**Hand-over after the visit to the restaurant group**

They run family restaurants, are short of floor staff, and want a self-driving delivery robot. Three trays take food to the tables, and a tub brings dirty dishes back. It should be a cheerful character with an animated face and a voice. We would build 2,000 a year.

What they need:

- 10 kg on each tray and 10 kg in the tub. Each tray takes a 320 mm platter with food 130 mm high. Guests reach in from both sides and from the rear.
- It turns on the spot in a 700 mm aisle. Staff must see over it, so 1,450 mm high at most.
- At least 1 m/s. When someone hits stop, a full robot stands within 0.6 m on dry tiles.
- Level floors, with door strips up to 5 mm high. It must notice people, chair legs and table edges in its path, and stairs.
- A 10-hour shift on one charge; then it docks itself. The docks are already installed: two contacts side by side, 34 mm apart and 220 mm above the floor, 29.4 V and 5 A, with 38 kHz infrared beacons. Some rooms have infrared ceiling markers that it should use.
- People lean on things. 100 N on the head or on a tray's edge must break nothing.
- Drinks and soup get spilt. IP20 is enough.
- 55 kg at most, since two people lift it over steps. One person must be able to roll a dead one away.
- Factory cost of 2,400 euros or less, with tooling spread over three years.

We are an ordinary service-robot maker. Board assembly, sheet metal and machining are in house. Regular suppliers do forgings, rubber, pressings, castings, springs, profiles, plastics and printed parts.

**Design reasoning**

## What the loads come to

I measure x across, y rearward from the drive axle and z up from the floor, in mm. I allow 48 kg for the robot, so it weighs 88 kg full. Three cases size it:

- **Full stop.** At 1.5 m/s² the tyres must hold 88 × 1.5 = 132 N.
- **Full trays.** Their weight acts 254 mm behind the column's middle: 3 × 98 N × 0.254 m = 75 N m.
- **A push on the head.** 100 N at z 1260.

## Reach from three sides, turn in 700 mm

| Question | Chosen | Rejected |
|---|---|---|
| What holds the trays | One front column with cantilevered arms | Four corner posts: lighter work for each, but they stand where guests reach in |
| Where the drive axle lies | Under the middle, with four castors round it | Axle at y -168 under the column, one castor behind: no suspension needed, but the tray corners sweep 924 mm |
| How the drive wheels are held | On sprung rockers | Fixed to the chassis: front castors on a 5 mm strip lift the axle by 5 × 202/350 = 2.9 mm, and the tyres lose the floor |
| Drive | Hub motors | Geared motors with belts: more pieces to buy and fit, against the cost aim |
| Laser scanner | In a gap between base and tub | On the head: it would look over chairs and children |

The trays are 400 square with 64 mm corners, centred at y 70. Their corners pass 311 mm from the turning centre, so the robot sweeps 622 mm.

## Keeping the tyres on the floor

Each wheel trails on a rocker, 90 mm behind a cross pin. A coil-over damper stands 54 mm behind that pin. Its 20 N/mm spring is squeezed 9 mm, which gives 180 N; 54/90 of that, with about 30 N of wheel weight, puts about 140 N under each tyre. The wheel can rise 13 mm and drop 8. The damper's own ends are the stops.

The pin lies 48 mm above the floor. A tyre therefore gains 48/90 = 0.53 N of load for each newton it pulls, and sheds as much when it brakes. That helps at strips and limits grip in a stop.

| Drive case | Needed | Available |
|---|---|---|
| Stop at 1.5 m/s² | 132 N × 0.07 m / 2 = 4.6 N m a wheel | 5 N m rated |
| Rear castors over 5 mm, an estimated 344 N on them | 344 × 0.63 = 217 N | 2 × 9 N m / 0.07 m = 257 N peak |
| Speed | 1 m/s | 164/60 turns a second × π × 0.14 m = 1.2 m/s |

There is no reducer. At full bump the damper leans, so its lever shrinks to 37.5 mm against the tyre's 86. The tyre then carries 320 × 37.5/86 + 30 = 170 N, and peak torque adds 52 N of load and 129 N of pull. Together these 257 N act 47.5 mm from the clamp and bend the motor's 16 mm shaft with 12 N m. That is about 40 N/mm² at its flats. A rear castor carries 172 N of its 490.

## A column on one foot, with a view beneath it

Two 20 × 40 aluminium profiles rise from a steel tub plate. Above the gussets, full trays and a push on the head bend them together by 75 + 78 = 153 N m. With about 2,470 mm³ each, that is 31 N/mm².

Two steel gussets lead the moment into two lengths of the same profile, the spines. These lie in the scanner gap and start behind the scanner. Their front corners leave it about 230° of view.

Each tray arm is a channel, 47 mm deep at its root, with four screws into two tapped bars, one in each upright's rear slot. The bars stand on the tub plate, so their threads set all tray heights.

## Spilt soup

The aluminium deck stands 1 mm out over the skirt as a drip edge. The tub seat's floor drains through two spouts onto the deck near its sides. Cables pass deck and tub plate in glands 16 mm high, well above a puddle. A rubber boot seals each arm where it leaves the column.

## Materials and processes at 2,000 a year

Moulds pay for the visible shells. Stamping dies would not pay for this many different sheet parts, so the cost aim sends those to the laser and the brake. One arm and one tray, each used three times, reach 6,000 a year.

| Pieces | Material | Process | What it asks |
|---|---|---|---|
| Skirts, tub seat, column and head shells, bow tie | ABS | injection moulding | 3 mm shell walls, draft, seams where the moulds can open |
| Trays; tub | ABS; PP | injection moulding | thin ribs; sloping walls |
| Tray arms | A380 | die casting, then tapping | open underside |
| Uprights, spines | 6063-T6 | sawn from one extrusion | drilling or end threads only |
| Bottom plate 6 mm, tub plate 4 mm | S235 | laser, tapped | 6 mm gives M6 one diameter of thread |
| Deck, 4 mm | 5052 | laser | flat; it also cools the computer |
| Rockers, cheeks, gussets, battery bay, brackets | S235 | laser and bend | inner radii of about one thickness |
| Axle saddles; posts, pivot pin | 6061; steel | milling; turning | |
| Stripe, light ring, sensor windows | PC | moulded, one cut from sheet | |
| Mats; arm boots | silicone; NBR | pressed in moulds | |
| Seven boards | FR4 | etched and assembled | |

## Finding the way, charging and stopping

Bought units include the motors and their driver, castors, dampers, battery, computers, scanner, cameras, display, speakers and switches. The scanner sees legs, a camera in the skirt looks up for table edges, and one under the chin watches the floor. Two sensors in the nose and two in the tail look for stairs, and a contact strip runs round the front. A camera in the crown reads the ceiling markers.

The dock's 29.4 V fits seven lithium cells in series. The battery holds 25.2 V × 24 Ah = 605 Wh.

The stop button makes the driver brake, then drops the drive relay. If the supply fails, a brake board puts resistors across the windings. A release switch at the rear opens those circuits, so that a dead robot rolls.

The resistors' force falls with the speed. It may start at 130 N, about what a full stop asks of the tyres. From the motors' 1.2 m/s a full robot would then need 0.77 m, so the driver is limited to 1.0 m/s. After 0.7 s, at 0.36 m/s, the board halves the circuit's resistance, which takes the force from 130 to 260 N for each m/s: 88 × 0.64 / 130 + 88 × 0.36 / 260 = 0.56 m. That leaves 40 ms for the driver's supply to fall under 16 V and the relays to drop, to be tested with a full robot. With 10 kg on the top tray alone, the same 130 N brakes at 130/58 = 2.2 m/s². A full robot with its dishes far forward keeps its rear castors down only to 1.8, so the lighter load's own limit must be worked out before release, then tested.

It reverses at 0.2 m/s. With 0.1 s for sensor and driver it stops in 0.2 × 0.1 + 0.2²/(2 × 1.5) = 0.033 m. The tail's stair sensors lie 62 mm behind the points where the rear castors touch the floor, once these have swung round. Until then it is only 22 mm, so it must start back more slowly, by a limit that the driver hasn't got yet. Ahead, the nose's sensors lead the front castors by 65 mm, against 0.33 m to stop from 1.0 m/s. The chin camera must therefore find stairs in time, and its range for that has still to be worked out.

Motor leads leave the hollow shafts in a slack loop of 48 mm radius. The head's cables climb the left upright in three clips.

## Building and opening it

Castors and rockers go under the bottom plate. Electronics, battery bay and posts go on from above while the base is open. Deck, spines and column follow, then front shell, arms, back cover and head. Skirts, tub seat and trays come next; the battery, its door and the tub go in last.

The battery slides out behind a rear door with four screws. For other work in the base, the tub seat (four screws) and the skirts (eight) come off; the column stays.

## Check against the brief

| Target | Verdict |
|---|---|
| 10 kg on each tray and in the tub | Met for uprights (31 N/mm² of about 170 at yield) and castors (172 N of 490); arms, gussets and mouldings to be tested |
| 320 mm platter, food 130 mm high | Met on the lower two: 161 mm free under the arm above. On the top tray the head overhangs the front 38 mm at that height, only 2 mm short of a centred platter, so the platter must not stand forward of centre. The top mat needs a ridge to keep it back, which isn't in the model yet |
| Reach from sides and rear | Met: at tray height the column stays ahead of the trays' front edge, y -130, and nothing stands at the other three |
| Animated face and voice | Met in hardware: a 10.1 inch display and two speakers |
| Turn in 700 mm; height 1,450 mm | Met: 622 and 1,297 |
| 1 m/s | Met: 1.0, the driver's limit; the motors reach 1.2 |
| Stop in 0.6 m | To be tested: 1.0²/(2 × 1.5) = 0.33 m, but the tyres need a friction of 0.63; if the supply fails, 0.56 m plus the relays' delay |
| 5 mm strips | To be tested: needs a friction of 0.55 |
| Noticing people, furniture and stairs | Missed behind: it doesn't see people and furniture there, and starts back too fast for stairs; to be tested ahead |
| 10 hours | To be tested: 605 × 0.9 / 50 W = 10.9 h, if 50 W is right |
| Installed docks, ceiling markers | Contact height and spacing met; docking and marker reading to be tested |
| 100 N on head or tray edge | Missed: an empty robot tips from 49 N sideways, and forward from 471 × 0.15 / 1.26 = 56 N at most if its motors hold it, since it leans on its springs first. Head bracket 116 of 235 N/mm²; shells and trays to be tested |
| IP20; spilt drinks and soup | To be tested |
| 55 kg | 48 kg estimated; to be weighed |
| Rolling a dead robot away | To be tested |
| 2,400 euros | Not costed, which must be done before release, tooling included; hub motors, laser-cut sheet, one profile and repeated trays and arms serve it |

Weak spots, which must all be settled before release; the model that follows doesn't do so yet:

- An empty robot that can't roll leans on its springs. With about 150 N under its outer tyre, it tips from (471 N × 0.11 m + 150 N × 0.07 m) / 1.26 m = 49 N sideways on the head, well before the 100 N that it must survive. The base must grow, within 55 kg, into a round one 660 mm across, whose rigid rim runs just above the height of the door strips and catches the robot on every side. That holds 471 N × 0.33 m / 1.26 m = 123 N, less what the rim's gap and an off-centre weight take, so a tip test must show the 100 N. Still to be worked out are its weight, how the installed docks reach contacts that lie 78 mm inside the rim, and where the stair sensors and the contact strip then go.
- It reverses only to dock, because it sees nothing but stairs behind; the trays' rear corners also swing out unseen when it turns. The rear skirt needs sensors for people, chair legs and table edges, which add to the cost. Which ones, and where they can see past the dock contacts, the trays and the tub, has to be worked out.
- It has no holding brake, so it creeps on a slope. The brief speaks of level floors; the group must still say whether that holds wherever it waits. If not, the drive wheels need brakes.

design.py (build123d, millimetres) builds the pieces and their assembly, and ends with product, the parts list, where each made piece names the folder of its shop programs. Its other words: bodies: what moves as one, the first standing still; joins: how the copies of a body hold; joints: a tree, each at 0 in the pose drawn; stops: copies that meet at the end of a range; loops: pins that close a linkage; rolls: how it runs on the floor; springs: their two ends; cables: drawn only; order: each copy with the way it comes from, and how far; show: about six seconds of the product at work; along: threaded on before the wire is fixed; carries: the load of its use; yearly: how many are made in a year; spec: the ratings, loads, sizes and flows of such a product; drives: what moves each axis; tools: tool points with their payload. Part 1 of 4:

FILE: design.py
"""Restaurant delivery robot: two hub motors under a front column that carries a face, three trays and a dish tub."""

import functools
import math

from build123d import *
from build123d import draft as lean


WALL = 3  # of all mouldings
DRAFT = 1
SEAM = 0.3
LAP, LAP_WALL = 3, 1.4  # shells overlap so far at their seams, under an outer lip of this thickness
GLUE = 0.1
FLOOR_T = 6  # bottom plate: one diameter of thread for M6
PLATE = 4  # deck, tub plate, head bracket, rockers and their cheeks
SHEET = 2  # bay, door and camera brackets
CLEAR = {3: 3.4, 4: 4.5, 5: 5.5, 6: 6.6, 8: 8.4}  # clearance holes, by thread
PILOT = {2.9: 2.3, 4.2: 3.3}  # holes for thread-forming screws
BOSS_D = 8
WELL_D, WELL_L = 10, 60
FAR = 600

# Skirt
BASE_HALF, BASE_FRONT, BASE_REAR = 206, -234, 240  # at the skirt's top
FRONT_R, CORNER_R, REAR_R = 400, 150, 95
SKIRT_LOW, SKIRT_TOP = 35, 252  # it widens downward by its draft
SKIRT_SEAM = 175  # the skirt is parted in its rear corners, and slides off forward
BUMPER, BUMPER_EDGE = 4, 3.5  # stands out so far, with a round edge
BUMPER_LINE = [(-270, 62), (-78, 62), (-2, 138), (270, 160)]  # its top edge from the side: y, z
SCOOP_HALF, SCOOP_FRONT, SCOOP_R, SCOOP_CORNER = 180, -202, 480, 110
SCOOP_END, SCOOP_END_R, SCOOP_BLEND, SCOOP_EDGE = -153, 36, 12, 8
LEDGE_LOW, LEDGE_HIGH, LEDGE_TILT = 158, 192, 46
WINDOW_AT = (0, -217.7, 177.4)  # on a flat seat
WINDOW_W, WINDOW_H, WINDOW_T = 80, 22, 2
EYE_W, EYE_H = 64, 12  # the opening behind a window
LENS_PITCH, LENS_D = 22, 9
DOOR_HALF, DOOR_TOP, DOOR_Y = 105, 198, 245
DOOR_KNEE, DOOR_STEP, DOOR_SLANT = 167, 5, 20  # it steps in above the bumper
FLANGE_AT, FLANGE_OPENING = (0, 15), (348, 400, 120)  # the skirt's top, under the deck: width, length, radius
SKIRT_SCREWS = [(s * 184, y) for y in (10, 140) for s in (-1, 1)]
REAR_SKIRT_SCREWS = [(s * x, y) for x, y in ((140, 205), (40, 221)) for s in (-1, 1)]
SKIRT_GUSSETS, SKIRT_LEGS = (-100, -45, 50, 105), (-100, 100)  # y of the ribs under its top, x of those that stand on the bottom plate
STRIP_LOW, STRIP_H, STRIP_T, STRIP_END, STRIP_HOLE = 38, 15, 6, -130, 8  # contact strip round the bumper's front

# Column
BAND_LOW, BAND_TOP = 293, 351
BAND_SEAM = -42  # the band is parted here, because its two moulds pull different ways
NECK_Z = 1022
FRONT_ROWS = [  # z, half width, front, widest at y, fullness
    (283, 205, -234, -30, 2.75), (325, 205, -234, -30, 2.7), (352, 203, -234, -32, 2.6), (381, 187, -234, -70, 2.45),
    (414, 163, -234, -110, 2.45), (454, 138, -234, -144, 2.5), (498, 116, -234, -168, 2.6), (550, 98, -234, -178, 2.7),
    (610, 88, -234, -185, 2.8), (700, 82, -233, -188, 2.9), (800, 80, -230, -186, 3), (900, 83, -224, -180, 3.1),
    (965, 90, -219, -172, 3.2), (1035, 101, -210, -162, 3.3)]
BACK_ROWS = [  # z, edge of the front shell at y, widest at y, back, fullness
    (343, -46, -76, -42.4, 4.4), (351, -54, -82, -42.8, 4.3), (355, -67, -86, -43.8, 4.1), (362, -79, -94, -48, 3.8), (381, -100, -114, -62, 3.4),
    (414, -130, -143, -90, 3), (454, -158, -170, -115, 2.8), (498, -178, -190, -133, 2.7), (550, -188, -199, -143, 2.7),
    (610, -195, -205, -148, 2.7), (700, -198, -208, -149, 2.7), (800, -196, -206, -149, 2.7), (900, -190, -200, -146, 2.7),
    (965, -182, -192, -140, 2.7), (1035, -172, -182, -133, 2.7)]
STRIPE_W, STRIPE_FLOOR = 58, -231
STRIPE_PEGS, PEG_D = (400, 600), 6
RING_Z, RING_D, RING_FRONT = 682, 50, -235.5
RING_BOARD_Y, RING_SCREWS = -220, (RING_Z - 35, RING_Z + 35)
BOW_Z, BOW_W, BOW_H, BOW_T = 967, 122, 44, 2.5
KNOT_W, KNOT_H, KNOT_T = 17, 26, 3.5
BOW_PEGS, BOW_PEG_D = (-35, 35), 3
FOOT_SCREWS = [(s * 60, z) for z in (330, 450) for s in (-1, 1)]  # front shell to gussets: x, z
SHELL_SCREWS = [(s * x, z) for x, z in ((138, 420), (68, 520), (57, 700), (57, 870), (66, 985)) for s in (-1, 1)]  # back cover to front shell
WING_SCREW, WING_TAB, WING_EAR = (189, -58), (181, -49), -66  # front shell's wings to tub plate: the screw, the tab's free corner, the front of the plate's ear
TONGUE_FROM, TONGUE_TO = 385, NECK_Z - 8
COVER_LEVELS = (660, 880)  # back cover to uprights

# Tub
TUB_TOP, TUB_LOW, TUB_FLOOR = 390, 344, 305
TUB_RIM, TUB_SLOPE, TUB_CORNER = 14, 24, 24
TUB_FEET = [(0, 110), *[(s * 120, y) for y in (45, 165) for s in (-1, 1)]]
GRIP_Y, GRIP_L, GRIP_TOP, GRIP_DEEP = 110, 96, 378, 12  # a hand hold in each side of the bank; the well gives way for the fingers
GUIDE_TOP, GUIDE_LEAD, GUIDE_PLAY, SEAT_LEAD = 340, 10, 0.5, 1.4  # ribs that lead the tub home, and the chamfer of the seat's mouth
SEAT_GATE, SEAT_GATE_D = (0, 80), 5.5  # a pad under its floor
DRAINS, SPOUT_D, DRAIN_D = [(-184, 75), (184, 75)], 10, 6  # the seat's floor is closed but for two spouts, which pass the tub plate and end over the deck's edge
HOOD_D, HOOD_T = 12, 1.5  # over each rear spine bolt
SEAT_SCREWS = [(s * x, y) for x, y in ((186, -22), (178, 170)) for s in (-1, 1)]
SEAT_HOLE = 5.5  # wide under its washer, so that the moulding may shrink and grow on the steel plate

# Trays
TRAY, TRAY_R, TRAY_Y = 400, 64, 70
TRAY_LEVELS = [595 + 205 * k for k in range(3)]  # under the floor
TRAY_DEEP, TRAY_EDGE, LIP_H, LIP_L = 7, 5.5, 16, 260
RIB_T, RIB_PITCH = 1.8, 50
KEEL_DEEP, KEEL_W, KEEL_L, KEEL_Y = 16, 120, 260, -25  # the ribs are deepest over the arm
TRAY_SCREWS = [(s * 25, y) for y in (-125, 75) for s in (-1, 1)]
MAT_T, MAT_GROOVE, MAT_PITCH = 2, 0.5, 12
ARM_W, ARM_L, ARM_ROOT, ARM_T = 82, 330, 47, 5
ARM_LINE = [(0, -ARM_ROOT), (12, -ARM_ROOT), (72, -22), (ARM_L, -9)]  # lower edge of its ribs: y, z
ARM_ROWS = (-16, -39)  # screws
BOOT_T, BOOT_L, BOOT_GRIP, BOOT_BEAD, BOOT_GAP = 2, 29, 0.1, 0.75, 1.3  # a rubber boot seals each arm in its window, which squeezes it by a tenth to a quarter
SENSOR_LEVELS, NAPE_SENSOR = [level + 50 for level in TRAY_LEVELS[:-1]], (0, -10)  # a range sensor looks across each tray, from the column or the head
SENSOR_SCREWS, SENSOR_DEEP, SENSOR_CHIP = (-19, 19), 6.5, 1.75  # the board's face lies so far behind the window's seat
SPY_D, SPY_HOLE, SPY_T, SPY_SINK = 27, 21, 1.2, 0.8  # its window, on a sunk seat

# Head, in the plane of its face: y up the face, z out of it
HEAD_TILT = 20
HEAD = Location((0, -183, 1100), (90 - HEAD_TILT, 0, 0))
HEAD_SPLIT, HEAD_DEEP = 28, 72
FACE_LINE = [(0, -128), (40, -120), (62, -98), (73, -72), (98, -25), (117, 8), (125, 50), (127, 100), (125, 140), (113, 165), (80, 174), (0, 176)]
RIM_LINE = [(0, -150), (55, -140), (86, -110), (99, -72), (117, -27), (130, 8), (136, 50), (138, 100), (136, 145), (122, 175), (84, 186), (0, 188)]
NAPE_LINE = [(0, -105), (28, -100), (47, -85), (57, -60), (73, -20), (86, 12), (93, 52), (95, 95), (93, 128), (83, 147), (58, 154), (0, 155)]
FACE_BLEND = [(0, 0), (2, 0.33), (6, 0.62), (12, 0.84), (20, 0.95), (28, 1)]  # depth, share of the way to the rim
NAPE_BLEND = [(0, 0), (3, 0.2), (11, 0.46), (23, 0.74), (35, 0.92), (44, 1)]
SCREEN_W, SCREEN_H, SCREEN_R, SCREEN_Y = 217, 135.6, 18, 78  # active area of a 10.1 inch 1280 x 800 panel; the window rounds its corners
PANEL_W, PANEL_H, PANEL_T, PANEL_RISE, PANEL_PLAY = 229.5, 149.1, 2.5, 1.8, 0.3  # that panel's outline
PANEL_BOARD = (190, 16, 2)  # on its back, along the upper edge
TAIL_X, TAIL_SLOT = 70, (24, 2.4)  # the touch sensor's tail passes the panel's lower edge here
GLASS_W, GLASS_H, GLASS_R, GLASS_T = 228, 152, 24, 1.1
BEZEL_W, BEZEL_H, BEZEL_R, BEZEL_T = 238, 168, 34, 0.6
GLASS_SEAT = BEZEL_T - GLASS_T - GLUE  # the glass is flush with the bezel
PANEL_SEAT, PANEL_Y = GLASS_SEAT - LAP_WALL, SCREEN_Y + PANEL_RISE  # glass and panel are bonded to the two faces of one ledge
PANEL_LOW = PANEL_Y - PANEL_H / 2 - PANEL_PLAY
POD_W, POD_TOP, POD_LOW, POD_FACE, POD_TILT = 90, -12, -58, 30, 65  # its lower face looks 45 degrees down, at the floor ahead
POD_EYE = Location((0, POD_LOW, 0), (POD_TILT, 0, 0)) * Pos(0, 13, 0)
POD_LENS_HOLE = 13
POD_SCREWS, POD_BRACKET_Z = [(-54, -64), (54, -64)], -12
HEAD_SCREWS = [(s * x, y) for x, y in ((76, -28), (101, 162)) for s in (-1, 1)]
NAPE_SCREWS = [(s * 48, y) for y in (-5, 105) for s in (-1, 1)]
HEAD_BRACKET_Z = -46
SPEAKERS, SPEAKER_PITCH, SPEAKER_Z = [(-55, 45), (55, 45)], 33, -66.5
STOP_AT, STOP_HOLE, STOP_SEAT = (60, 185, -51), 22.3, 48  # on a flat of the crown
CROWN_EYE, CROWN_HOLE = (0, 186.5, -HEAD_SPLIT), 20

# Running gear
WHEEL_D, WHEEL_W, TRACK = 140, 45, 355
AXLE_Z = WHEEL_D / 2
SHAFT_D, SHAFT_FLATS, SHAFT_END = 16, 14, 84
CASTOR_H, CASTOR_D, CASTOR_TRAIL, CASTOR_HOLES = 85, 65, 20, 48
FLOOR_Z = CASTOR_H + FLOOR_T  # top of the bottom plate
# The chassis stands on four castors. Each drive wheel trails on a rocker, which its spring presses onto the floor with 140 N.
# The pivot lies above the floor, so that a tyre gains 0.53 N of load for each N that it pulls at a sill, and sheds as much in a stop,
# which keeps the rear castors down: to 1.8 m/s2 with the dishes on the trays' front halves, and to 2.8 with them centred.
ROCKER_X, PIVOT_Y, PIVOT_Z, PIVOT_D = 108, -90, 48, 16
FRONT_CASTOR, REAR_CASTOR = (95, -168), (133, 182)
CASTORS = [(s * x, y) for x, y in (FRONT_CASTOR, REAR_CASTOR) for s in (-1, 1)]
ROCKER_W, ROCKER_H, ROCKER_REAR, ROCKER_LUG = 76, 24, 25, 17
ROCKER_FRONT = PIVOT_Y - ROCKER_LUG
FLANGE_END, TONGUE_W = -11, 52  # the rocker's flanges stop short of the motor's shaft
ROCKER_TOP = CASTOR_H + PLATE
BUSH_D, BUSH_FLANGE, END_PLAY = 18, 1, 0.2
CHEEK_X = ROCKER_X - ROCKER_W / 2 - BUSH_FLANGE - END_PLAY  # the face that the rocker runs against
CHEEK_W, CHEEK_FOOT, CHEEK_SCREWS = 52, 28, [(16, -16), (16, 16)]
DAMPER_OPEN, DAMPER_STROKE, DAMPER_SAG, DAMPER_Y, DAMPER_BOLT = 125, 12, 5, -36, 8  # on a flat floor it is pushed in by its sag; the wheel rises 13 and drops 8
DAMPER_L = DAMPER_OPEN - DAMPER_SAG
SPRING_FROM, SPRING_TO, SPRING_D, SPRING_WIRE, SPRING_TURNS = 22, 92, 28, 3.8, 7.5
SPRING_FREE, SPRING_RATE = 79, 20  # 180 N as fitted, 80 N extended; six tenths of it reach the tyre, beside 30 N of the wheel's own weight
CLEVIS_W, CLEVIS_L, CLEVIS_SCREWS = 44, 26, (-8, 8)  # the brackets of the damper's eyes
SADDLE, SADDLE_R, SADDLE_SCREWS, CLAMP_GAP = 44, 3, [(x, y) for x in (-12, 12) for y in (-15, 15)], 0.3
SADDLE_H, CAP_T = CASTOR_H - AXLE_Z + SHAFT_FLATS / 2 - CLAMP_GAP, 10

# Frame
POST_D, POST_THREAD = 16, 14
POSTS = [(s * x, y) for x, y in ((58, -132), (109, 135)) for s in (-1, 1)]
BEAM_HALF, NOSE_Y, TAIL_HALF = 66, ROCKER_FRONT - 9, 203  # the bottom plate is narrow between the rockers; its nose and tail carry the castors and back the bumper
DECK_Z, DRIP, ACCESS_D = SKIRT_TOP, 1, 12  # the deck stands out over the skirt as a drip edge; a driver reaches the skirt's and the computer's screws through the tub plate
DAMPER_EYE = (DECK_Z - ROCKER_TOP - DAMPER_L) / 2
PROFILE_W, PROFILE_H, SLOT, SLOT_LIP, SLOT_DEEP, CORE_D = 20, 40, 6.2, 1.8, 6.1, 4.2  # 20 x 40 profile, slot 6, cores for M5
SPINE_X, SPINE_FROM, SPINE_TO, SPINE_BOLTS = 60, -125, 190, (-110, -65, 175)
SPINE_Z = DECK_Z + PLATE
TUB_PLATE_Z = SPINE_Z + PROFILE_H
COLUMN_Z = TUB_PLATE_Z + PLATE
UPRIGHT_X, UPRIGHT_Y, UPRIGHT_TOP, UPRIGHT_THREAD = 30, -184, 1010, 18
UPRIGHT_FRONT, UPRIGHT_BACK = UPRIGHT_Y - PROFILE_H / 2, UPRIGHT_Y + PROFILE_H / 2
UPRIGHT_CORES = [(s * UPRIGHT_X, UPRIGHT_Y + y) for y in (-PROFILE_H / 4, PROFILE_H / 4) for s in (-1, 1)]
GUSSET_T, GUSSET_TOP, GUSSET_REAR, GUSSET_FLANGE, GUSSET_ROWS = 3, 480, -50, 32, (335, 460)
GUSSET_X, GUSSET_FRONT = UPRIGHT_X + PROFILE_W / 2, -211
BAR_W, BAR_T, BAR_L = 8, 3, 690  # a nut bar, as wide as a square nut DIN 562 M5, stands on the tub plate in each upright's rear slot: its threads set the heights of the arms and the back cover
LOOM, LOOM_THREAD, LOOM_HOLE = (0, -80), 32, 32.2  # it passes deck and tub plate in glands M32 x 1.5
LOOM_COLLAR, LOOM_HEX, LOOM_RING, LOOM_NUT, INSERT_D, INSERT_H = 16, 36, 1, (41, 6), 26, 12  # each stands well over a puddle
LOOM_R, LOOM_CABLES = 8, (3, 5, 4, 5, 3, 3, 3, 4)  # round the insert; the first is the scanner's, which ends in the gap
P_CLIPS = {6: (10, 1.2, 4.4, 11, 16), 13: (12, 1.4, 5.3, 14.5, 20.5)}  # by bore: width, band, hole, and from the cable to the screw and to the end
LEAD_CLIP, LEAD_X, LEAD_Z, LEAD_LEAN = 6, 51, 146, 20  # the clip of each motor's lead: its screw on the front of the battery bay, and how far it leans outward
LEAD_LOOP, LEAD_WAY = 48, 30  # the lead's slack loop has this radius, and swings in a notch of the bottom plate that ends at this x
LOOM_CLIP, LOOM_LEVELS = 13, (560, 760, 880)  # the head's cables, on the front of the left upright
NECK_FOOT = (18, 58)  # each foot of the head bracket, in x

# Electrics
BATTERY_W, BATTERY_L, BATTERY_H, BATTERY_GRIP = 149, 228, 70, (90, 26, 24)
BAY_HALF, BAY_FRONT, BAY_FOOT, BAY_TAB, BAY_GAP = 78, 12, 20, 26, 2
BAY_TOP = FLOOR_Z + BATTERY_H + BAY_GAP + SHEET
BAY_SCREWS = [(s * 90, y) for y in (45, 140) for s in (-1, 1)]
DOOR_SCREWS = [(s * 94, FLOOR_Z + z) for z in (18, 55) for s in (-1, 1)]
PORT_Z, ISOLATOR_X, RELEASE_X, RECEIVER_X, BARREL_HOLE = 220, 88, -92, (-59, 59), 12.2  # in the rear skirt, over the door
SOCKET_X, SOCKET_RISE, RELEASE_DEEP = -64, 17, 56
BLOCK_W, BLOCK_H, BLOCK_T, BLOCK_WALL, BLOCK_SCREWS = 94, 32, 10, 2, (-38, 38)
CONTACT_X, CONTACT_D, CONTACT_T, CONTACT_L, CONTACT_SINK = (-17, 17), 20, 3, 20, 2
STANDOFF_L, STANDOFF_D, CLIP_STANDOFF_D, BOARD_T, BOARD_R = 10, 4.2, 7.1, 1.6, 3
BOARD_Z = BAY_TOP - SHEET + STANDOFF_L
POWER_AT, POWER_SIZE, POWER_HOLES, FUSE_AT = (0, 139), (168, 126), (132, 112), (50, 42)
CONTROL_AT, CONTROL_SIZE, CONTROL_HOLES = (0, 44), (140, 56), (128, 44)
BRAKE_AT, BRAKE_SIZE, BRAKE_HOLES, BRAKE_Z = (160, 132), (80, 100), (68, 88), CASTOR_H + STANDOFF_L  # on the bottom plate, beside the bay
RING_SIZE, RING_HOLE = (56, 82), 24
SENSOR_SIZE = (28, 48)
CLIFFS, CLIFF_SIZE, CLIFF_SCREWS = [(-52, -213), (52, -213), (-102, 224), (102, 224)], (29.5, 13, 12), (-18.5, 18.5)  # two in the nose, two in the tail
DRIVER_AT, DRIVER_SIZE, DRIVER_HOLES = (0, -90), (97, 150, 30), (70, 140)
COMPUTER_AT, COMPUTER_SIZE, COMPUTER_HOLES = (0, 28), (120, 90, 35), (70, 60)  # its screws lie under the tub seat, and it slides out sideways between damper and post
SCANNER_AT, SCANNER_HOLES = (0, -158), (43, 43)
CAMERA_SIZE, CAMERA_BACK, CAMERA_SCREWS = (60, 17, 12), 17, (-20, 20)
PLUG_WINDOW = (15, 9)  # for the body of a USB-C plug, 12.35 x 6.5
CAMERA_FOOT = [(-18, -188), (18, -188)]
FACE_COMPUTER_AT, FACE_COMPUTER_SIZE, FACE_COMPUTER_HOLES = (0, 40), (130, 84), (100, 70)
FACE_PORTS = {"camera": -22, "supply": -4, "network": 14}  # x of the plugs on its lower edge
CROWN_SCREWS = [(-9, 158), (9, 158)]
AERIALS = [(-62, 125), (62, 125)]
ISOLATOR_CUT = (28.5, 22)
CLINCH_HOLE, CLINCH_BODY = {4: 5.4, 5: 6.4}, {4: 7.9, 5: 8.7}  # self-clinching nuts, by thread
NUT_H, LUG_T, LUG_NECK, LUG_L, LUG_BARREL = 4.7, 0.75, 7, 17, 3.3  # M5 nut and ring terminal
PAD_SIZE, PAD_R, PAD_T = (120, 50), 5, 4
BATTERY_PORT = (-30, 228, FLOOR_Z + BATTERY_H + 9)
DRIVER_PORTS = {"supply": (0, -34), "bus": (-11, -62), "stop": (11, -62), "right": (-36, -62), "left": (36, -62), "right brake": (-36, -34), "left brake": (36, -34)}
COMPUTER_PORT_Z = 232
COMPUTER_PORTS = {"supply": (-1, 28), "serial": (1, 28), "scanner": (1, -28), "network": (1, 0), "camera": (-1, -28)}  # right or left end, and y from its middle
POWER_PORTS = {"battery": (26, 62), "isolator": (72, 26), "drive": (72, -26), "dock": (-6, 54), "socket": (-50, 55), "brake": (77, -44), "release": (-60, 24),
               "driver": (34, -56), "stop": (16, -56), "head": (-2, -55), "computer": (-22, -55), "control": (-46, -56)}  # on the board
BRAKE_PORTS = {"left": (-33, 33), "release": (-33, 9), "right": (-33, -15), "supply": (-19, -43)}
CONTROL_PORTS = {"supply": (-44, 21), "right dock": (-18, 21), "left dock": (0, 21), "serial": (22, 21), "bus": (44, 21), "right cliff": (-51, -21), "bumper": (-39, -21),
                 "ring": (-25, -21), "tray 1": (-7, -21), "tray 2": (12, -21), "tray 3": (31, -21), "left cliff": (49, -21),
                 "right rear cliff": (-60, 0), "left rear cliff": (60, 0)}
RING_PORTS, SENSOR_PORT = {"loom": (0, -22), "button": (0, 22)}, (0, -9)

UP, DOWN = (Align.CENTER, Align.CENTER, Align.MIN), (Align.CENTER, Align.CENTER, Align.MAX)
WINDOW = Location(WINDOW_AT, (LEDGE_TILT, 0, 0))
PORTS = Location((0, BASE_REAR + (SKIRT_TOP - PORT_Z) * math.tan(math.radians(DRAFT)), PORT_Z), (DRAFT - 90, 0, 0))


def tan(degrees):
    return math.tan(math.radians(degrees))


def aim(point, way, x_dir=None):
    """The place at a point whose z axis points that way."""
    return Location(Plane(origin=point, x_dir=x_dir, z_dir=way))


def grid(centre, pitch):
    """Four points round a centre."""
    return [(centre[0] + i * pitch[0] / 2, centre[1] + j * pitch[1] / 2) for j in (-1, 1) for i in (-1, 1)]


def between(rows, z):
    """The row at height z, on smooth curves through the rows that never overshoot them."""
    rates = [[(v - u) / (b[0] - a[0]) for u, v in zip(a, b)] for a, b in zip(rows, rows[1:])]
    slopes = [rates[0], *([2 * p * q / (p + q) if p * q > 0 else 0 for p, q in zip(a, b)] for a, b in zip(rates, rates[1:])), rates[-1]]
    k = min(max(sum(r[0] <= z for r in rows) - 1, 0), len(rows) - 2)
    h = rows[k + 1][0] - rows[k][0]
    t = (z - rows[k][0]) / h
    return [(1 + 2 * t) * (1 - t) ** 2 * a + t * (1 - t) ** 2 * h * p + t * t * (3 - 2 * t) * b + t * t * (t - 1) * h * q
            for a, b, p, q in zip(rows[k], rows[k + 1], slopes[k], slopes[k + 1])]


def taper(start, way, length, d, draft=0.5):
    """A boss, pin or hole that has the diameter d at its start and widens along its way."""
    return Solid.make_cone(d / 2, d / 2 + length * tan(draft), length, Plane(origin=start, z_dir=way))


def rod(start, way, length, d):
    return Solid.make_cylinder(d / 2, length, Plane(origin=start, z_dir=way))


def pilot(floor, way, length, screw):
    """The cored hole in a boss, from its floor out: it has the screw's pilot size near its mouth."""
    return taper(floor, way, length, PILOT[screw] + 0.15 - 2 * length * tan(0.5))


def drafted(face, height, draft=DRAFT):
    """A face drawn up along its normal, narrowing by the draft; a negative draft widens it."""
    with BuildPart() as body:
        extrude(face, amount=height)
        draft_faces = body.faces().filter_by(lambda f: abs(f.normal_at().dot(face.normal_at())) < 0.5)
        lean(draft_faces, Plane(face), draft)
    return body.part


def creases(part, edges):
    """Those of the edges at which two faces meet at an angle."""
    normals = lambda edge: [face.normal_at(edge @ 0.5) for face in part.faces() if edge in face.edges()]
    return [edge for edge in edges if Vector.get_angle(*normals(edge)) > 10]


def side_view(points, half=FAR, radii=()):
    """A solid that has this outline, in y and z, all across x."""
    with BuildPart() as body:
        with BuildSketch(Plane.YZ) as outline:
            Polygon(*points, align=None)
            for k, radius in radii:
                fillet(outline.vertices().sort_by_distance((*points[k], 0))[0], radius)
        extrude(amount=half, both=True)
    return body.part


# ---------------------------------------------------------------- base shells

def plan(grow, z=0, half=BASE_HALF, front=BASE_FRONT, front_r=FRONT_R, corner_r=CORNER_R):
    """The base from above, grown all round: a bowed front, straight sides and rear."""
    hub = Vector(0, front + front_r)
    corner = Vector(half - corner_r, hub.Y - math.sqrt((front_r - corner_r) ** 2 - (half - corner_r) ** 2))
    joint = hub + (corner - hub).normalized() * (front_r + grow)
    x, y, r = half + grow, BASE_REAR + grow, REAR_R + grow
    with BuildSketch(Plane.XY.offset(z)) as outline:
        with BuildLine():
            ThreePointArc((-joint.X, joint.Y), (0, front - grow), joint)
            Line((r - x, y), (x - r, y))
            for s in (-1, 1):
                RadiusArc((s * joint.X, joint.Y), (s * x, corner.Y), -s * (corner_r + grow))
                Line((s * x, corner.Y), (s * x, y - r))
                RadiusArc((s * x, y - r), (s * (x - r), y), -s * r)
        make_face()
    face = outline.sketch.face()
    return face if face.normal_at().Z > 0 else -face


def scoop_plan(grow, z=0):
    return plan(grow, z, SCOOP_HALF, SCOOP_FRONT, SCOOP_R, SCOOP_CORNER)


def top_plan(inset, z=0):
    """The skirt's top, with the scoop taken off its front."""
    with BuildSketch(Plane.XY.offset(z)) as outline:
        add(plan(-inset))
        with Locations((0, SCOOP_END + inset)):
            Rectangle(FAR, FAR, align=(Align.CENTER, Align.MAX), mode=Mode.SUBTRACT)
        add(scoop_plan(-inset))
    return outline.sketch


@functools.cache
def ledge(inset):
    """The floor and the wall of the scoop."""
    slope, drop = (SKIRT_TOP - LEDGE_HIGH) * tan(DRAFT), inset * tan(LEDGE_TILT / 2)
    with BuildPart() as body:
        loft([plan(10 - inset, LEDGE_LOW - 8 - drop), scoop_plan(slope - inset, LEDGE_HIGH - drop), scoop_plan(-slope - inset, 2 * SKIRT_TOP - LEDGE_HIGH)], ruled=True)
    return body.part


def skirt_drum(inset):
    """The skirt's plain wall as a solid, before the scoop is cut."""
    low = SKIRT_LOW - inset
    return drafted(plan((SKIRT_TOP - low) * tan(DRAFT) - inset, low), SKIRT_TOP - inset - low)


def bumper(inset):
    low, line = SKIRT_LOW - inset, [(y + inset / 2, z - inset) for y, z in BUMPER_LINE]
    with BuildPart() as band:
        add(drafted(plan((SKIRT_TOP - low) * tan(DRAFT) - inset + BUMPER, low), SKIRT_TOP - low))
        add(side_view([*line, (line[-1][0], 0), (line[0][0], 0)], radii=[(1, 25), (2, 45)]), mode=Mode.INTERSECT)
        if inset < WALL:
            fillet(band.edges(Select.NEW), BUMPER_EDGE - inset)
    return band.part


@functools.cache
def skirt_body(inset):
    """Both halves of the skirt as a solid, or with an inset the room in them."""
    end = [(-FAR, LEDGE_LOW - 4 - inset), (SCOOP_END - 3 + inset, LEDGE_LOW - 4 - inset), (SCOOP_END + 2 + inset, SKIRT_TOP + 40), (-FAR, SKIRT_TOP + 40)]
    with BuildPart() as scoop:
        add(side_view(end, radii=[(1, SCOOP_END_R + inset)]))
        add(ledge(inset), mode=Mode.SUBTRACT)
    with BuildPart() as body:
        add(skirt_drum(inset))
        add(scoop.part, mode=Mode.SUBTRACT)
        inside = (body.edges(Select.LAST) - body.edges(Select.NEW)).filter_by_position(Axis.Z, LEDGE_LOW, SKIRT_TOP - inset - 1).filter_by_position(Axis.Y, -FAR, SCOOP_END + 10)
        fillet(creases(body.part, inside), SCOOP_BLEND + inset)
        fillet(body.edges().sort_by_distance((0, BASE_FRONT, LEDGE_LOW))[0], SCOOP_EDGE - inset)  # runs on round the scoop
        add(bumper(inset))
    return body.part


def past_seam(shift):
    """All that lies behind the skirt's seam, which leans by its draft."""
    y, slant = SKIRT_SEAM + shift, FAR * tan(0.6)
    return side_view([(y + slant, SKIRT_TOP - FAR), (FAR, SKIRT_TOP - FAR), (FAR, SKIRT_TOP + FAR), (y - slant, SKIRT_TOP + FAR)])


def skirt_front(play):
    """The front half's share of the skirt: its inner wall runs on under the rear half's lip."""
    with BuildPart() as tongue:
        add([skirt_drum(LAP_WALL + SEAM - play), bumper(LAP_WALL + SEAM - play)])
        add(past_seam(LAP + play), mode=Mode.SUBTRACT)
        add(past_seam(-LAP), mode=Mode.INTERSECT)
    with BuildPart() as share:
        Box(FAR, FAR, FAR + 100)
        add(past_seam(play), mode=Mode.SUBTRACT)
        add(tongue.part)
    return share.part


def rib(centre, length, z, height, turn=0):
    """A rib along x that has its free edge at this height, and thickens toward its root."""
    return drafted(Face.make_rect(length, RIB_T, Plane((*centre, z), Vector(1, 0, 0).rotate(Axis.Z, turn), (0, 0, math.copysign(1, height)))), abs(height), -0.5)


def skirt_bosses(points):
    return [taper((x, y, DECK_Z - 15), (0, 0, 1), 15, BOSS_D) for x, y in points]


def flange_openings(points):
    with BuildPart() as openings:
        with BuildSketch(Plane((*FLANGE_AT, DECK_Z - WALL))):
            RectangleRounded(*FLANGE_OPENING)
        extrude(amount=WALL + 1)
        add([taper((x, y, DECK_Z - 15), (0, 0, 1), 16, PILOT[4.2]) for x, y in points])
    return openings.part


def skirt_outside():
    with BuildSketch(Plane.XY.offset(WINDOW_AT[2] - 14)) as outline:
        with Locations(WINDOW_AT[:2]):
            SlotOverall(WINDOW_W + 3, WINDOW_H * math.cos(math.radians(LEDGE_TILT)) + 2)
    with BuildPart() as seat:  # flat, so that the window is plane-parallel
        add(drafted(outline.sketch.face(), 28))
        with Locations(WINDOW):
            Box(FAR, FAR, WALL - 0.4, align=DOWN, mode=Mode.INTERSECT)
    with BuildPart() as outside:
        add([skirt_body(0), seat.part])
    return outside.part


def skirt_hollow():
    with BuildPart() as gussets:
        add([rib((s * (BASE_HALF - 10), y), 30, DECK_Z - 40, 40) for y in SKIRT_GUSSETS for s in (-1, 1)])
        add(Solid.make_wedge(2 * BASE_HALF, 41, FAR, 28, 0, 2 * BASE_HALF - 28, FAR, Plane((-BASE_HALF, FAR / 2, DECK_Z - 40.5), (1, 0, 0), (0, -1, 0))), mode=Mode.SUBTRACT)
    with BuildPart() as hollow:
        add(skirt_body(WALL))
        add([*skirt_bosses(SKIRT_SCREWS), *gussets.solids()], mode=Mode.SUBTRACT)
        add([rib((x, BASE_FRONT + 10), 28, FLOOR_Z + SEAM, LEDGE_HIGH - FLOOR_Z - 5, 90) for x in SKIRT_LEGS], mode=Mode.SUBTRACT)
    return hollow.part


def skirt_openings():
    with BuildPart() as openings:
        add(flange_openings(SKIRT_SCREWS))
        with BuildSketch(Plane.XY.offset(WINDOW_AT[2] - 14), mode=Mode.PRIVATE) as eye:
            with Locations((0, WINDOW_AT[1] + 1)):
                SlotOverall(EYE_W, EYE_H - 1)
        add(drafted(eye.sketch.face(), 28, -DRAFT))
    return openings.part


def make_skirt():
    with BuildPart() as skirt:
        add(skirt_outside())
        add(skirt_hollow(), mode=Mode.SUBTRACT)
        add(skirt_openings(), mode=Mode.SUBTRACT)
        add(skirt_front(0), mode=Mode.INTERSECT)
        add(rod((0, BASE_FRONT, STRIP_LOW + STRIP_H / 2), (0, -1, 0), 5 * WALL, STRIP_HOLE), mode=Mode.SUBTRACT)  # drilled, for the contact strip's lead
    return skirt.part


def rear_skirt_hollow():
    with BuildPart() as doorway:
        add(drafted(Face.make_rect(2 * DOOR_HALF + 7, 40, Plane((0, BASE_REAR, SKIRT_LOW - 1))), DOOR_TOP + 2 - SKIRT_LOW, 0.7))
        add(skirt_body(0), mode=Mode.INTERSECT)
    with BuildPart() as hollow:
        add([skirt_body(WALL), doorway.part])
        add(skirt_bosses(REAR_SKIRT_SCREWS), mode=Mode.SUBTRACT)
    return hollow.part


def port_holes():
    """For isolator, release switch, charge socket, dock receivers, and the contact block with air round its live nuts."""
    rounds = [(RELEASE_X, 0, STOP_HOLE), (SOCKET_X, SOCKET_RISE, BARREL_HOLE), *[(x, 0, d) for row, d in ((RECEIVER_X, BARREL_HOLE), (BLOCK_SCREWS, CLEAR[3]), (CONTACT_X, 16)) for x in row]]
    inside = PORTS.position - Vector(0, WALL + 0.5, 0)
    return [*[taper(inside + Vector(x, -z * tan(DRAFT), z), (0, 1, 0), 2 * WALL, d, DRAFT) for x, z, d in rounds],
            drafted(Face.make_rect(*ISOLATOR_CUT, Plane(inside + Vector(ISOLATOR_X, 0, 0), (1, 0, 0), (0, 1, 0))), 2 * WALL, -DRAFT)]


def make_rear_skirt():
    with BuildPart() as skirt:
        add(skirt_body(0))
        add(rear_skirt_hollow(), mode=Mode.SUBTRACT)
        add(flange_openings(REAR_SKIRT_SCREWS), mode=Mode.SUBTRACT)
        add(skirt_front(SEAM), mode=Mode.SUBTRACT)
        add(port_holes(), mode=Mode.SUBTRACT)
    return skirt.part


def make_skirt_window():
    with BuildPart() as window:
        with BuildSketch(mode=Mode.PRIVATE) as outline:
            SlotOverall(WINDOW_W, WINDOW_H)
        add(drafted(outline.sketch.face(), WINDOW_T))
        chamfer(window.edges().group_by(Axis.Z)[-1], 0.6)
        with Locations((0, 0, WINDOW_T)):
            with GridLocations(LENS_PITCH, 0, 3, 1):
                Cylinder(LENS_D / 2 + 1, 1, mode=Mode.SUBTRACT)  # polished ports for the lenses
    return window.part


def seat_plan(grow, z, front, radius):
    """The rear of the base from above, cut off at the front."""
    x, y = BASE_HALF + grow, BASE_REAR + grow
    with BuildSketch(Plane.XY.offset(z)) as outline:
        Polygon((-x, front), (x, front), (x, y), (-x, y), align=None)
        fillet(outline.vertices().group_by(Axis.Y)[-1], REAR_R + grow)
        fillet(outline.vertices().group_by(Axis.Y)[0], radius)
    return outline.sketch.face()


def seat_body():
    with BuildPart() as body:
        add(drafted(seat_plan(-1.3, BAND_LOW, BAND_SEAM + SEAM + 1, 1.5), BAND_TOP - BAND_LOW, -DRAFT))
    return body.part


def seat_sill():
    """The seat's front wall is lower, under the tub's bank."""
    return drafted(Face.make_rect(2 * (BASE_HALF - 0.8 - WALL), 30, Plane((0, BAND_SEAM, TUB_LOW - 2))), 20, -DRAFT)


def well_plan(grow, z):
    """The tub's well from above, as wide as it is at its floor."""
    inset = 7 + TUB_RIM + 9 - grow
    return seat_plan(-inset, z, BAND_SEAM + TUB_SLOPE + inset - 3, TUB_CORNER + grow)


def seat_guides():
    """Ribs that centre the well before the bank reaches the seat. Those in the rear corners keep the tub out if it is turned end for end."""
    corner = REAR_R - 18
    places = [*[((s * 100, BAND_SEAM + 30), 56, 90) for s in (-1, 1)], *[((s * (BASE_HALF - 18), 38), 31, 0) for s in (-1, 1)], ((0, BASE_REAR - 18), 31, 90),
              *[((s * (BASE_HALF - REAR_R + corner / math.sqrt(2)), BASE_REAR - REAR_R + corner / math.sqrt(2)), 31, s * 45) for s in (-1, 1)]]
    knee, grow = GUIDE_TOP - GUIDE_LEAD, WALL + GUIDE_PLAY
    slope = lambda z: grow + (z - TUB_FLOOR) * tan(6)
    with BuildPart() as guides:
        add([rib(centre, length, GUIDE_TOP, COLUMN_Z + 1 - GUIDE_TOP, turn) for centre, length, turn in places])
        loft([well_plan(slope(COLUMN_Z), COLUMN_Z), well_plan(slope(knee), knee), well_plan(slope(knee) + GUIDE_LEAD + 1, GUIDE_TOP + 1)], ruled=True, mode=Mode.SUBTRACT)
    return guides.solids()


def seat_hollow():
    front = BAND_SEAM + SEAM + 0.9 + WALL
    with BuildPart() as hollow:
        add(drafted(seat_plan(-1.2 - WALL, COLUMN_Z + WALL, front, 1.5), BAND_TOP - COLUMN_Z, -DRAFT))
        add(seat_sill())
        loft([seat_plan(-1.2 - WALL, BAND_TOP - 4, front - 2, 1.5), seat_plan(SEAT_LEAD - 0.4 - WALL, BAND_TOP, front - 2, 1.5)])
        add(seat_guides(), mode=Mode.SUBTRACT)
        with Locations(*[(s * SPINE_X, SPINE_BOLTS[-1], COLUMN_Z + WALL) for s in (-1, 1)]):
            Cylinder(HOOD_D / 2 + WALL, HOOD_T + SEAM, align=UP, mode=Mode.SUBTRACT)
    return hollow.part


def seat_openings():
    with BuildPart() as openings:
        add(drafted(seat_plan(-1.3 - WALL, BAND_LOW - 1, BAND_SEAM - 10, 1.5), COLUMN_Z - BAND_LOW + 1))  # the tub plate lies in here
        with Locations(*[(x, y, COLUMN_Z) for x, y in SEAT_SCREWS]):
            Cylinder(SEAT_HOLE / 2, WALL, align=UP)
        add([taper((s * SPINE_X, SPINE_BOLTS[-1], COLUMN_Z + WALL + SEAM), (0, 0, -1), 2 * WALL, HOOD_D, DRAFT) for s in (-1, 1)])
        add([taper((*point, BAND_LOW), (0, 0, 1), COLUMN_Z - BAND_LOW, d, DRAFT) for points, d in ((DRAINS, SPOUT_D), ([SEAT_GATE], SEAT_GATE_D)) for point in points], mode=Mode.SUBTRACT)
        add([taper((*point, COLUMN_Z + WALL), (0, 0, -1), COLUMN_Z + WALL - BAND_LOW, DRAIN_D, DRAFT) for point in DRAINS])
    return openings.part


def make_tub_seat():
    with BuildPart() as seat:
        add(seat_body())
        add(seat_hollow(), mode=Mode.SUBTRACT)
        add(seat_openings(), mode=Mode.SUBTRACT)
    return seat.part


def tub_rim(inset):
    """The tub's outer bank: it stands in the seat, and its front slopes back."""
    grow, front = -4.2 - inset, BAND_SEAM + inset
    with BuildPart() as rim:
        loft([seat_plan(grow, TUB_LOW - inset, front, 8 - inset), seat_plan(grow - 0.3, BAND_TOP + 2 - inset / 4, front + 0.3, 8 - inset),
              seat_plan(grow - 3, TUB_TOP - inset, front + TUB_SLOPE - inset / 3, TUB_CORNER - inset)], ruled=True)
        fillet(rim.edges().group_by(Axis.Z)[-1], 6 - inset)
    return rim.part


def tub_well(grow):
    low, depth = TUB_FLOOR + WALL - grow, TUB_TOP - TUB_FLOOR + 10
    side = well_plan(0, low).bounding_box().max.X
    with BuildPart() as well:
        add(drafted(well_plan(grow, low), depth, -6))
        fillet(well.edges().group_by(Axis.Z)[0], 16 + grow)
        for s in (-1, 1):
            with BuildSketch(Plane((s * (side - GRIP_DEEP + 30), GRIP_Y, low - 1)), mode=Mode.PRIVATE) as bay:
                RectangleRounded(60 - 2 * grow, GRIP_L + 30 - 2 * grow, 22 - grow)
            add(drafted(bay.sketch.face(), depth + 2, 6), mode=Mode.SUBTRACT)
    return well.part


def tub_grips():
    """The hand holds, open toward the bank's foot."""
    half, low = GRIP_L / 2, TUB_LOW - 1
    with BuildPart() as grips:
        add(side_view([(GRIP_Y - half - 3, low), (GRIP_Y + half + 3, low), (GRIP_Y + half, GRIP_TOP), (GRIP_Y - half, GRIP_TOP)], radii=[(2, 10), (3, 10)]))
        add(tub_rim(0), mode=Mode.INTERSECT)
    return grips.part


def tub_underside():
    with BuildPart() as underside:
        add(tub_well(WALL))
        with Locations(*[(x, y, TUB_FLOOR) for x, y in TUB_FEET]):
            Cylinder(4, TUB_FLOOR - COLUMN_Z - WALL, align=DOWN)
    return underside.part


def make_tub():
    with BuildPart() as tub:
        add(tub_rim(0))
        add([tub_rim(WALL), tub_grips()], mode=Mode.SUBTRACT)
        add(tub_underside())
        split(bisect_by=Plane.XY.offset(TUB_TOP), keep=Keep.BOTTOM)
        add(tub_well(0), mode=Mode.SUBTRACT)
    return tub.part


# ---------------------------------------------------------------- column shells

def bow_section(z, half, y, depth, fullness):
    """Half of a superellipse: from (half, y) round through (0, y + depth), closed by a line."""
    turns = [k * math.pi / 240 for k in range(241)]
    fine = [Vector(half * math.copysign(abs(math.cos(t)) ** (2 / fullness), math.cos(t)), y + depth * abs(math.sin(t)) ** (2 / fullness) * (0 < k < 240), z) for k, t in enumerate(turns)]
    run = [0]
    for a, b in zip(fine, fine[1:]):
        run.append(run[-1] + math.hypot((b.X - a.X) / half, (b.Y - a.Y) / depth))
    points = [fine[0]]
    for k in range(1, 14):
        i = sum(s <= run[-1] * k / 14 for s in run) - 1
        points.append(fine[i] + (fine[i + 1] - fine[i]) * ((run[-1] * k / 14 - run[i]) / (run[i + 1] - run[i])))
    ways = [Vector(0, s * depth * run[-1] / 14, 0) for s in (1, -1)]
    return Wire([Edge.make_spline([*points, fine[-1]], ways, parameters=list(range(15)), scale=False), Edge.make_line(fine[-1], fine[0])])


def front_row(z):
    _, half, front, widest, fullness = between(FRONT_ROWS, z)
    return half, widest, front, fullness


def edge_y(z):
    return between(BACK_ROWS, z)[1]


def back_row(z):
    """The back cover is as wide as the front shell where the two meet."""
    _, edge, widest, back, fullness = between(BACK_ROWS, z)
    share = lambda y, end, n: (1 - abs((edge - y) / (end - y)) ** n) ** (1 / n)
    half, *front = front_row(z)
    return half * share(*front) / share(widest, back, fullness), widest, back, fullness


def column_section(row, z, inset):
    """Half width, widest place, depth and fullness of one side of the column, so far inside its outer face."""
    (half, y, end, fullness), above, below = row(z), row(z + 2), row(z - 2)
    across, along = (inset * math.hypot(1, (above[i] - below[i]) / 4) for i in (0, 2))
    past = math.copysign(1, end - y)
    return half - across, y - past * (inset > 0), end - y - past * (along - (inset > 0)), fullness


@functools.cache
def column_body(row, low, top, inset, count):
    """A smooth solid through the rows of one side of the column, or with an inset the room in it."""
    return Solid.make_loft([bow_section(z, *column_section(row, z, inset)) for z in (low + (top - low) * k / count for k in range(count + 1))])


def front_body(inset=0):
    return column_body(front_row, FRONT_ROWS[0][0] + 2, FRONT_ROWS[-1][0] - 3, inset, 36)


def back_body(inset=0):
    return column_body(back_row, BACK_ROWS[0][0] + 2, BACK_ROWS[-1][0] - 3, inset, 36)


def edge_line(shift):
    """Where the two shells meet, from the side; from the band up to the neck."""
    levels = [BAND_TOP + k for k in (0, 4, 11, 25, 45, 70, 105, 150, 200, 260, 350, 450, 550, 615)]
    return [(edge_y(z) + shift, z) for z in (*levels, NECK_Z)]


def behind_front():
    """All that lies behind, over and under the front shell."""
    line = edge_line(0)
    with BuildPart() as behind:
        with BuildSketch(Plane.YZ):
            with BuildLine():
                Spline(*line)
                Polyline(line[-1], (-250, NECK_Z + 0.7), (-250, NECK_Z + 100), (100, NECK_Z + 100), (100, BAND_LOW - 100), (-250, BAND_LOW - 100), (-250, BAND_LOW - 1.5),
                         (BAND_SEAM + 1, BAND_LOW + 0.3), (BAND_SEAM, BAND_TOP - 0.3), line[0])
            make_face()
        extrude(amount=FAR, both=True)
    return behind.part


def before_back(shift=SEAM):
    """All that lies before, over and under the back cover."""
    line = [(y, z + SEAM * (z < NECK_Z)) for y, z in edge_line(shift)]
    with BuildPart() as before:
        with BuildSketch(Plane.YZ):
            with BuildLine():
                Spline(*line)
                Polyline(line[-1], (-110, NECK_Z + 0.5), (-110, NECK_Z + 100), (-300, NECK_Z + 100), (-300, BAND_TOP - 100), (-30, BAND_TOP - 100), (-30, BAND_TOP + 0.2), line[0])
            make_face()
        extrude(amount=FAR, both=True)
    return before.part


def shell_joint(x, z):
    """Where a well of the back cover meets its boss."""
    return max(min(round(edge_y(z)) - 4, round(front_inside(x, z)) + 22), min(row[1] for row in BACK_ROWS) + 1)


def front_inside(x, z):
    """The y of the front shell's inner face."""
    half, y, front, fullness = front_row(z)
    return y + (front + WALL - y) * (1 - (abs(x) / (half - WALL)) ** fullness) ** (1 / fullness)


def stripe_outline(grow, y, low):
    with BuildSketch(Plane.XZ.offset(-y)) as outline:
        with Locations((0, RING_Z)):
            Circle(STRIPE_W / 2 + grow)
            Rectangle(STRIPE_W + 2 * grow, RING_Z - low, align=(Align.CENTER, Align.MAX))
    return outline.sketch


def front_tongues():
    """Ribs inside both edges, which run on under the back cover's lip."""
    def section(s, _, y, z):
        outer, inner = (half * (1 - ((y - widest) / depth) ** n) ** (1 / n)
                        for half, widest, depth, n in (column_section(back_row, z, inset) for inset in (LAP_WALL + SEAM, LAP_WALL + SEAM + 2)))
        return Wire.make_polygon([(s * x, v, z) for x, v in ((inner, y), (outer, y), (outer + 1, y - 50), (inner - 1, y - 50))])
    tip = Edge.make_spline([(0, y, z) for y, z in edge_line(LAP)])
    points = [point for point in (tip @ (k / 60) for k in range(60)) if TONGUE_FROM < point.Z < TONGUE_TO]
    return [Solid.make_loft([section(s, *point) for point in points]) for s in (-1, 1)]


def wing_tabs():
    """Shelves that lie on the ears of the tub plate, each with a slot for its screw."""
    (x, y), run, slope = WING_TAB, 130, tan(0.55)
    faces = lambda v: [(v, COLUMN_Z + (v - WING_EAR) * slope), (v, COLUMN_Z + WALL - (v - WING_SCREW[1]) * slope)]
    with BuildPart() as tabs:
        with BuildSketch(Plane.XY.offset(COLUMN_Z - WALL)):
            Polygon((x, y), (x - run * tan(DRAFT), y - run), (BASE_HALF - 3, y - run), (BASE_HALF - 3, y), align=None)
            with Locations((WING_SCREW[0], WING_SCREW[1] + 10)):
                SlotCenterToCenter(20, CLEAR[4], rotation=90, mode=Mode.SUBTRACT)
            mirror(about=Plane.YZ)
        extrude(amount=3 * WALL)
        add(side_view([*faces(0), *faces(BASE_FRONT)[::-1]]), mode=Mode.INTERSECT)
    return tabs.solids()


def front_hollow():
    posts = [*[(x, GUSSET_FRONT, z, 4.2) for x, z in FOOT_SCREWS], *[(x, shell_joint(x, z), z, 4.2) for x, z in SHELL_SCREWS], *[(0, RING_BOARD_Y, z, 2.9) for z in RING_SCREWS]]
    with BuildPart() as hollow:
        add(front_body(WALL))
        extrude(stripe_outline(2.5, STRIPE_FLOOR + WALL, BAND_LOW - 20), amount=8, dir=(0, -1, 0), mode=Mode.SUBTRACT)  # the wall steps in behind the stripe
        add(behind_front())
        add(front_tongues(), mode=Mode.SUBTRACT)
        add(wing_tabs(), mode=Mode.SUBTRACT)
        add([taper((x, y, z), (0, -1, 0), y - BASE_FRONT, BOSS_D if d > 3 else 6) for x, y, z, d in posts], mode=Mode.SUBTRACT)
        add([pilot((x, front_inside(x, z) + 1.5, z), (0, 1, 0), y - front_inside(x, z), d) for x, y, z, d in posts])
    return hollow.part


def front_openings():
    with BuildPart() as openings:
        extrude(stripe_outline(0.2, STRIPE_FLOOR, BAND_LOW - 5), amount=8, dir=(0, -1, 0))
        with Locations(aim((0, STRIPE_FLOOR + WALL, RING_Z), (0, -1, 0))):
            Cylinder(RING_D / 2 + 0.2, 2 * WALL, align=UP)
        with Locations(aim((0, STRIPE_FLOOR + WALL, STRIPE_PEGS[0]), (0, -1, 0))):
            Cylinder(PEG_D / 2 + 0.25, 2 * WALL, align=UP)
        add([taper((x, front_inside(x, BOW_Z) + 2, BOW_Z), (0, -1, 0), 10, BOW_PEG_D + 0.4) for x in BOW_PEGS])
    return openings.part

def make_front_shell():
    with BuildPart() as shell:
        add(front_body())
        add(front_hollow(), mode=Mode.SUBTRACT)
        add(front_openings(), mode=Mode.SUBTRACT)
        with Locations(aim((0, STRIPE_FLOOR, STRIPE_PEGS[1]), (0, -1, 0))):
            Cylinder(PEG_D / 2 + 0.25, 4 * WALL, mode=Mode.SUBTRACT)  # drilled where the gate was
    return shell.part


def cover_wells():
    """x, y and z of the face on which each well bears, and the hole in it."""
    return [*[(x, shell_joint(x, z), z, CLEAR[4]) for x, z in SHELL_SCREWS], *[(s * UPRIGHT_X, UPRIGHT_BACK, z, CLEAR[5]) for z in COVER_LEVELS for s in (-1, 1)]]


COVER_SPIES = [aim((0, back_row(z)[2] - SPY_SINK, z), (0, 1, 0), (-1, 0, 0)) for z in SENSOR_LEVELS]
NAPE_SPY = aim((*NAPE_SENSOR, SPY_SINK - HEAD_DEEP), (0, 0, -1), (-1, 0, 0))


def spy_bosses(*places):
    return [taper((0, y, -SENSOR_DEEP), (0, 0, 1), SENSOR_DEEP, 6).moved(place) for place in places for y in SENSOR_SCREWS]


def spy_pilots(*places):
    return [pilot((0, y, -1), (0, 0, -1), SENSOR_DEEP, 2.9).moved(place) for place in places for y in SENSOR_SCREWS]


def spy_seats(*places):
    return [taper((0, 0, 0), (0, 0, 1), WALL, SPY_D + 0.5, DRAFT).moved(place) for place in places]


def spy_holes(*places):
    return [rod((0, 0, 0), (0, 0, -1), WALL, SPY_HOLE).moved(place) for place in places]


def back_rebate():
    with BuildPart() as rebate:
        add(side_view([(-250, TONGUE_FROM - 4), (0, TONGUE_FROM - 0.5), (0, TONGUE_TO + 0.5), (-250, TONGUE_TO + 4)]))
        add(before_back(LAP + 2 * SEAM), mode=Mode.INTERSECT)
        add(back_body(LAP_WALL), mode=Mode.INTERSECT)
    return rebate.part


def back_hollow():
    with BuildPart() as hollow:
        add(before_back())
        add(back_rebate())
        add(back_body(WALL))
        add([taper((x, y, z), (0, 1, 0), WELL_L, WELL_D + 4) for x, y, z, _ in cover_wells()], mode=Mode.SUBTRACT)
        add(spy_bosses(*COVER_SPIES), mode=Mode.SUBTRACT)
        add(spy_pilots(*COVER_SPIES))
    return hollow.part


def back_openings():
    with BuildPart() as openings:
        for x, y, z, hole in cover_wells():
            add(taper((x, y + WALL, z), (0, 1, 0), WELL_L, WELL_D))
            with Locations(aim((x, y, z), (0, 1, 0))):
                Cylinder(hole / 2, WALL, align=UP)
        for level in TRAY_LEVELS:
            with BuildSketch(Plane((0, UPRIGHT_BACK - 4, level - KEEL_DEEP - ARM_ROOT / 2), (1, 0, 0), (0, 1, 0)), mode=Mode.PRIVATE) as window:
                RectangleRounded(ARM_W + 2 * BOOT_GAP, ARM_ROOT + 2 * BOOT_GAP, BOOT_GAP)
            add(drafted(window.sketch.face(), 45, -DRAFT))
        add([*spy_seats(*COVER_SPIES), *spy_holes(*COVER_SPIES)])
    return openings.part


def make_back_cover():
    with BuildPart() as cover:
        add(back_body())
        add([rod((x, edge_y(z), z), (0, -1, 0), WELL_L, WELL_D + 8) for x, z in SHELL_SCREWS])  # stock for the wells that stand out ahead of its edge
        add(back_hollow(), mode=Mode.SUBTRACT)
        add(back_openings(), mode=Mode.SUBTRACT)
    return cover.part


def make_sensor_window():
    """A cup with its flange on z = 0; its floor lies close before the chip, so that the beam doesn't echo in it."""
    low, mouth, floor = SENSOR_CHIP + 0.4 - SENSOR_DEEP, SPY_HOLE / 2 - 0.3, 6.5
    with BuildPart() as window:
        with BuildSketch(Plane.XZ):
            Polygon((0, low), (floor, low), (mouth, 0), (SPY_D / 2, 0), (SPY_D / 2 - 0.05, SPY_T), (mouth - 0.5, SPY_T), (floor - 0.5, low + SPY_T), (0, low + SPY_T), align=None)
        revolve(axis=Axis.Z)
    return window.part


def make_stripe():
    with BuildPart() as stripe:
        extrude(stripe_outline(0, STRIPE_FLOOR, BAND_LOW - 1), amount=WALL, dir=(0, -1, 0))
        chamfer(stripe.faces().sort_by(Axis.Y)[0].edges(), 0.8)
        with Locations(aim((0, STRIPE_FLOOR, RING_Z), (0, -1, 0))):
            Cylinder(RING_D / 2 + 0.2, WALL, align=UP, mode=Mode.SUBTRACT)
        with Locations(*[aim((0, STRIPE_FLOOR, z), (0, 1, 0)) for z in STRIPE_PEGS]):
            Cylinder(PEG_D / 2, WALL, align=UP)
            Cylinder(PEG_D / 2 - 1.5, WALL, align=UP, mode=Mode.SUBTRACT)
    return stripe.part


def make_ring_diffuser():
    """A cup with its face at z = 0; its flange lies behind the front shell."""
    deep, r = STRIPE_FLOOR + WALL - RING_FRONT, RING_D / 2
    with BuildPart() as ring:
        with BuildSketch(Plane.XZ) as section:
            Polygon((11.1, 0), (r - 0.2, 0), (r, -deep), (r + 3, -deep), (r + 3, -deep - 2), (r - 2, -deep - 2), (r - 2.3, -2), (11.1, -2), align=None)
            fillet(section.vertices().sort_by_distance((r, 0, 0))[0], 1.5)
        revolve(axis=Axis.Z)
    return ring.part


def chest(lift):
    """The front shell round the bow tie, raised by so much."""
    return column_body(front_row, BOW_Z - BOW_H, BOW_Z + BOW_H, -lift, 6)


def make_bow_tie():
    x, z, plane = BOW_W / 2, BOW_H / 2, Plane((0, -195, BOW_Z), (1, 0, 0), (0, -1, 0))
    with BuildPart() as knot:
        with BuildSketch(plane):
            Ellipse(KNOT_W / 2, KNOT_H / 2)
        extrude(amount=40)
        add(chest(KNOT_T), mode=Mode.INTERSECT)
    with BuildPart() as bow:
        with BuildSketch(plane) as wings:
            Polygon((0, -2), (x, -z), (x, z), (0, 2), (-x, z), (-x, -z), align=None)
            fillet(wings.vertices().filter_by(lambda v: abs(v.X) > 1), 1.5)
        extrude(amount=40)
        add(chest(BOW_T), mode=Mode.INTERSECT)
        add(knot.part)
        add(chest(GLUE), mode=Mode.SUBTRACT)
        add([taper((x, front_inside(x, BOW_Z) - 0.5, BOW_Z), (0, -1, 0), 3.7, BOW_PEG_D - 0.2, 1) for x in BOW_PEGS])
    return bow.part


# ---------------------------------------------------------------- head shells

def head_line(line, inset):
    """A whole outline from its right half, drawn in by the inset."""
    whole = [Vector(p) for p in (*line, *[(-x, y) for x, y in line[-2:0:-1]])]
    ways = [((b - p).normalized() + (p - a).normalized()).normalized() for a, p, b in zip(whole[-1:] + whole, whole, whole[1:] + whole[:1])]
    return [p + Vector(-way.Y, way.X) * inset for p, way in zip(whole, ways)]


def head_section(points, z):
    rim, steps = head_line(RIM_LINE, 0), [0]
    for a, b in zip(rim, rim[1:] + rim[:1]):
        steps.append(steps[-1] + (b - a).length)
    return Wire([Edge.make_spline([point + Vector(0, 0, z) for point in points], periodic=True, parameters=steps)])


@functools.cache
def head_body(front, inset):
    """The front or the back half of the head, from its flat out to the rim; or with an inset the room in it."""
    flat, blend, start = (FACE_LINE, FACE_BLEND, -inset) if front else (NAPE_LINE, NAPE_BLEND, inset - HEAD_DEEP)
    end = -HEAD_SPLIT + (-0.5 if front else 0.5) * (inset > 0)
    inner, outer = head_line(flat, inset / 3), head_line(RIM_LINE, inset)
    return Solid.make_loft([head_section([a + (b - a) * share for a, b in zip(inner, outer)], start + (end - start) * depth / blend[-1][0]) for depth, share in blend])


def below_neck():
    return Solid.make_box(FAR, FAR, 200, Plane((-FAR / 2, -FAR, NECK_Z + 2 * SEAM - 200))).moved(HEAD.inverse())
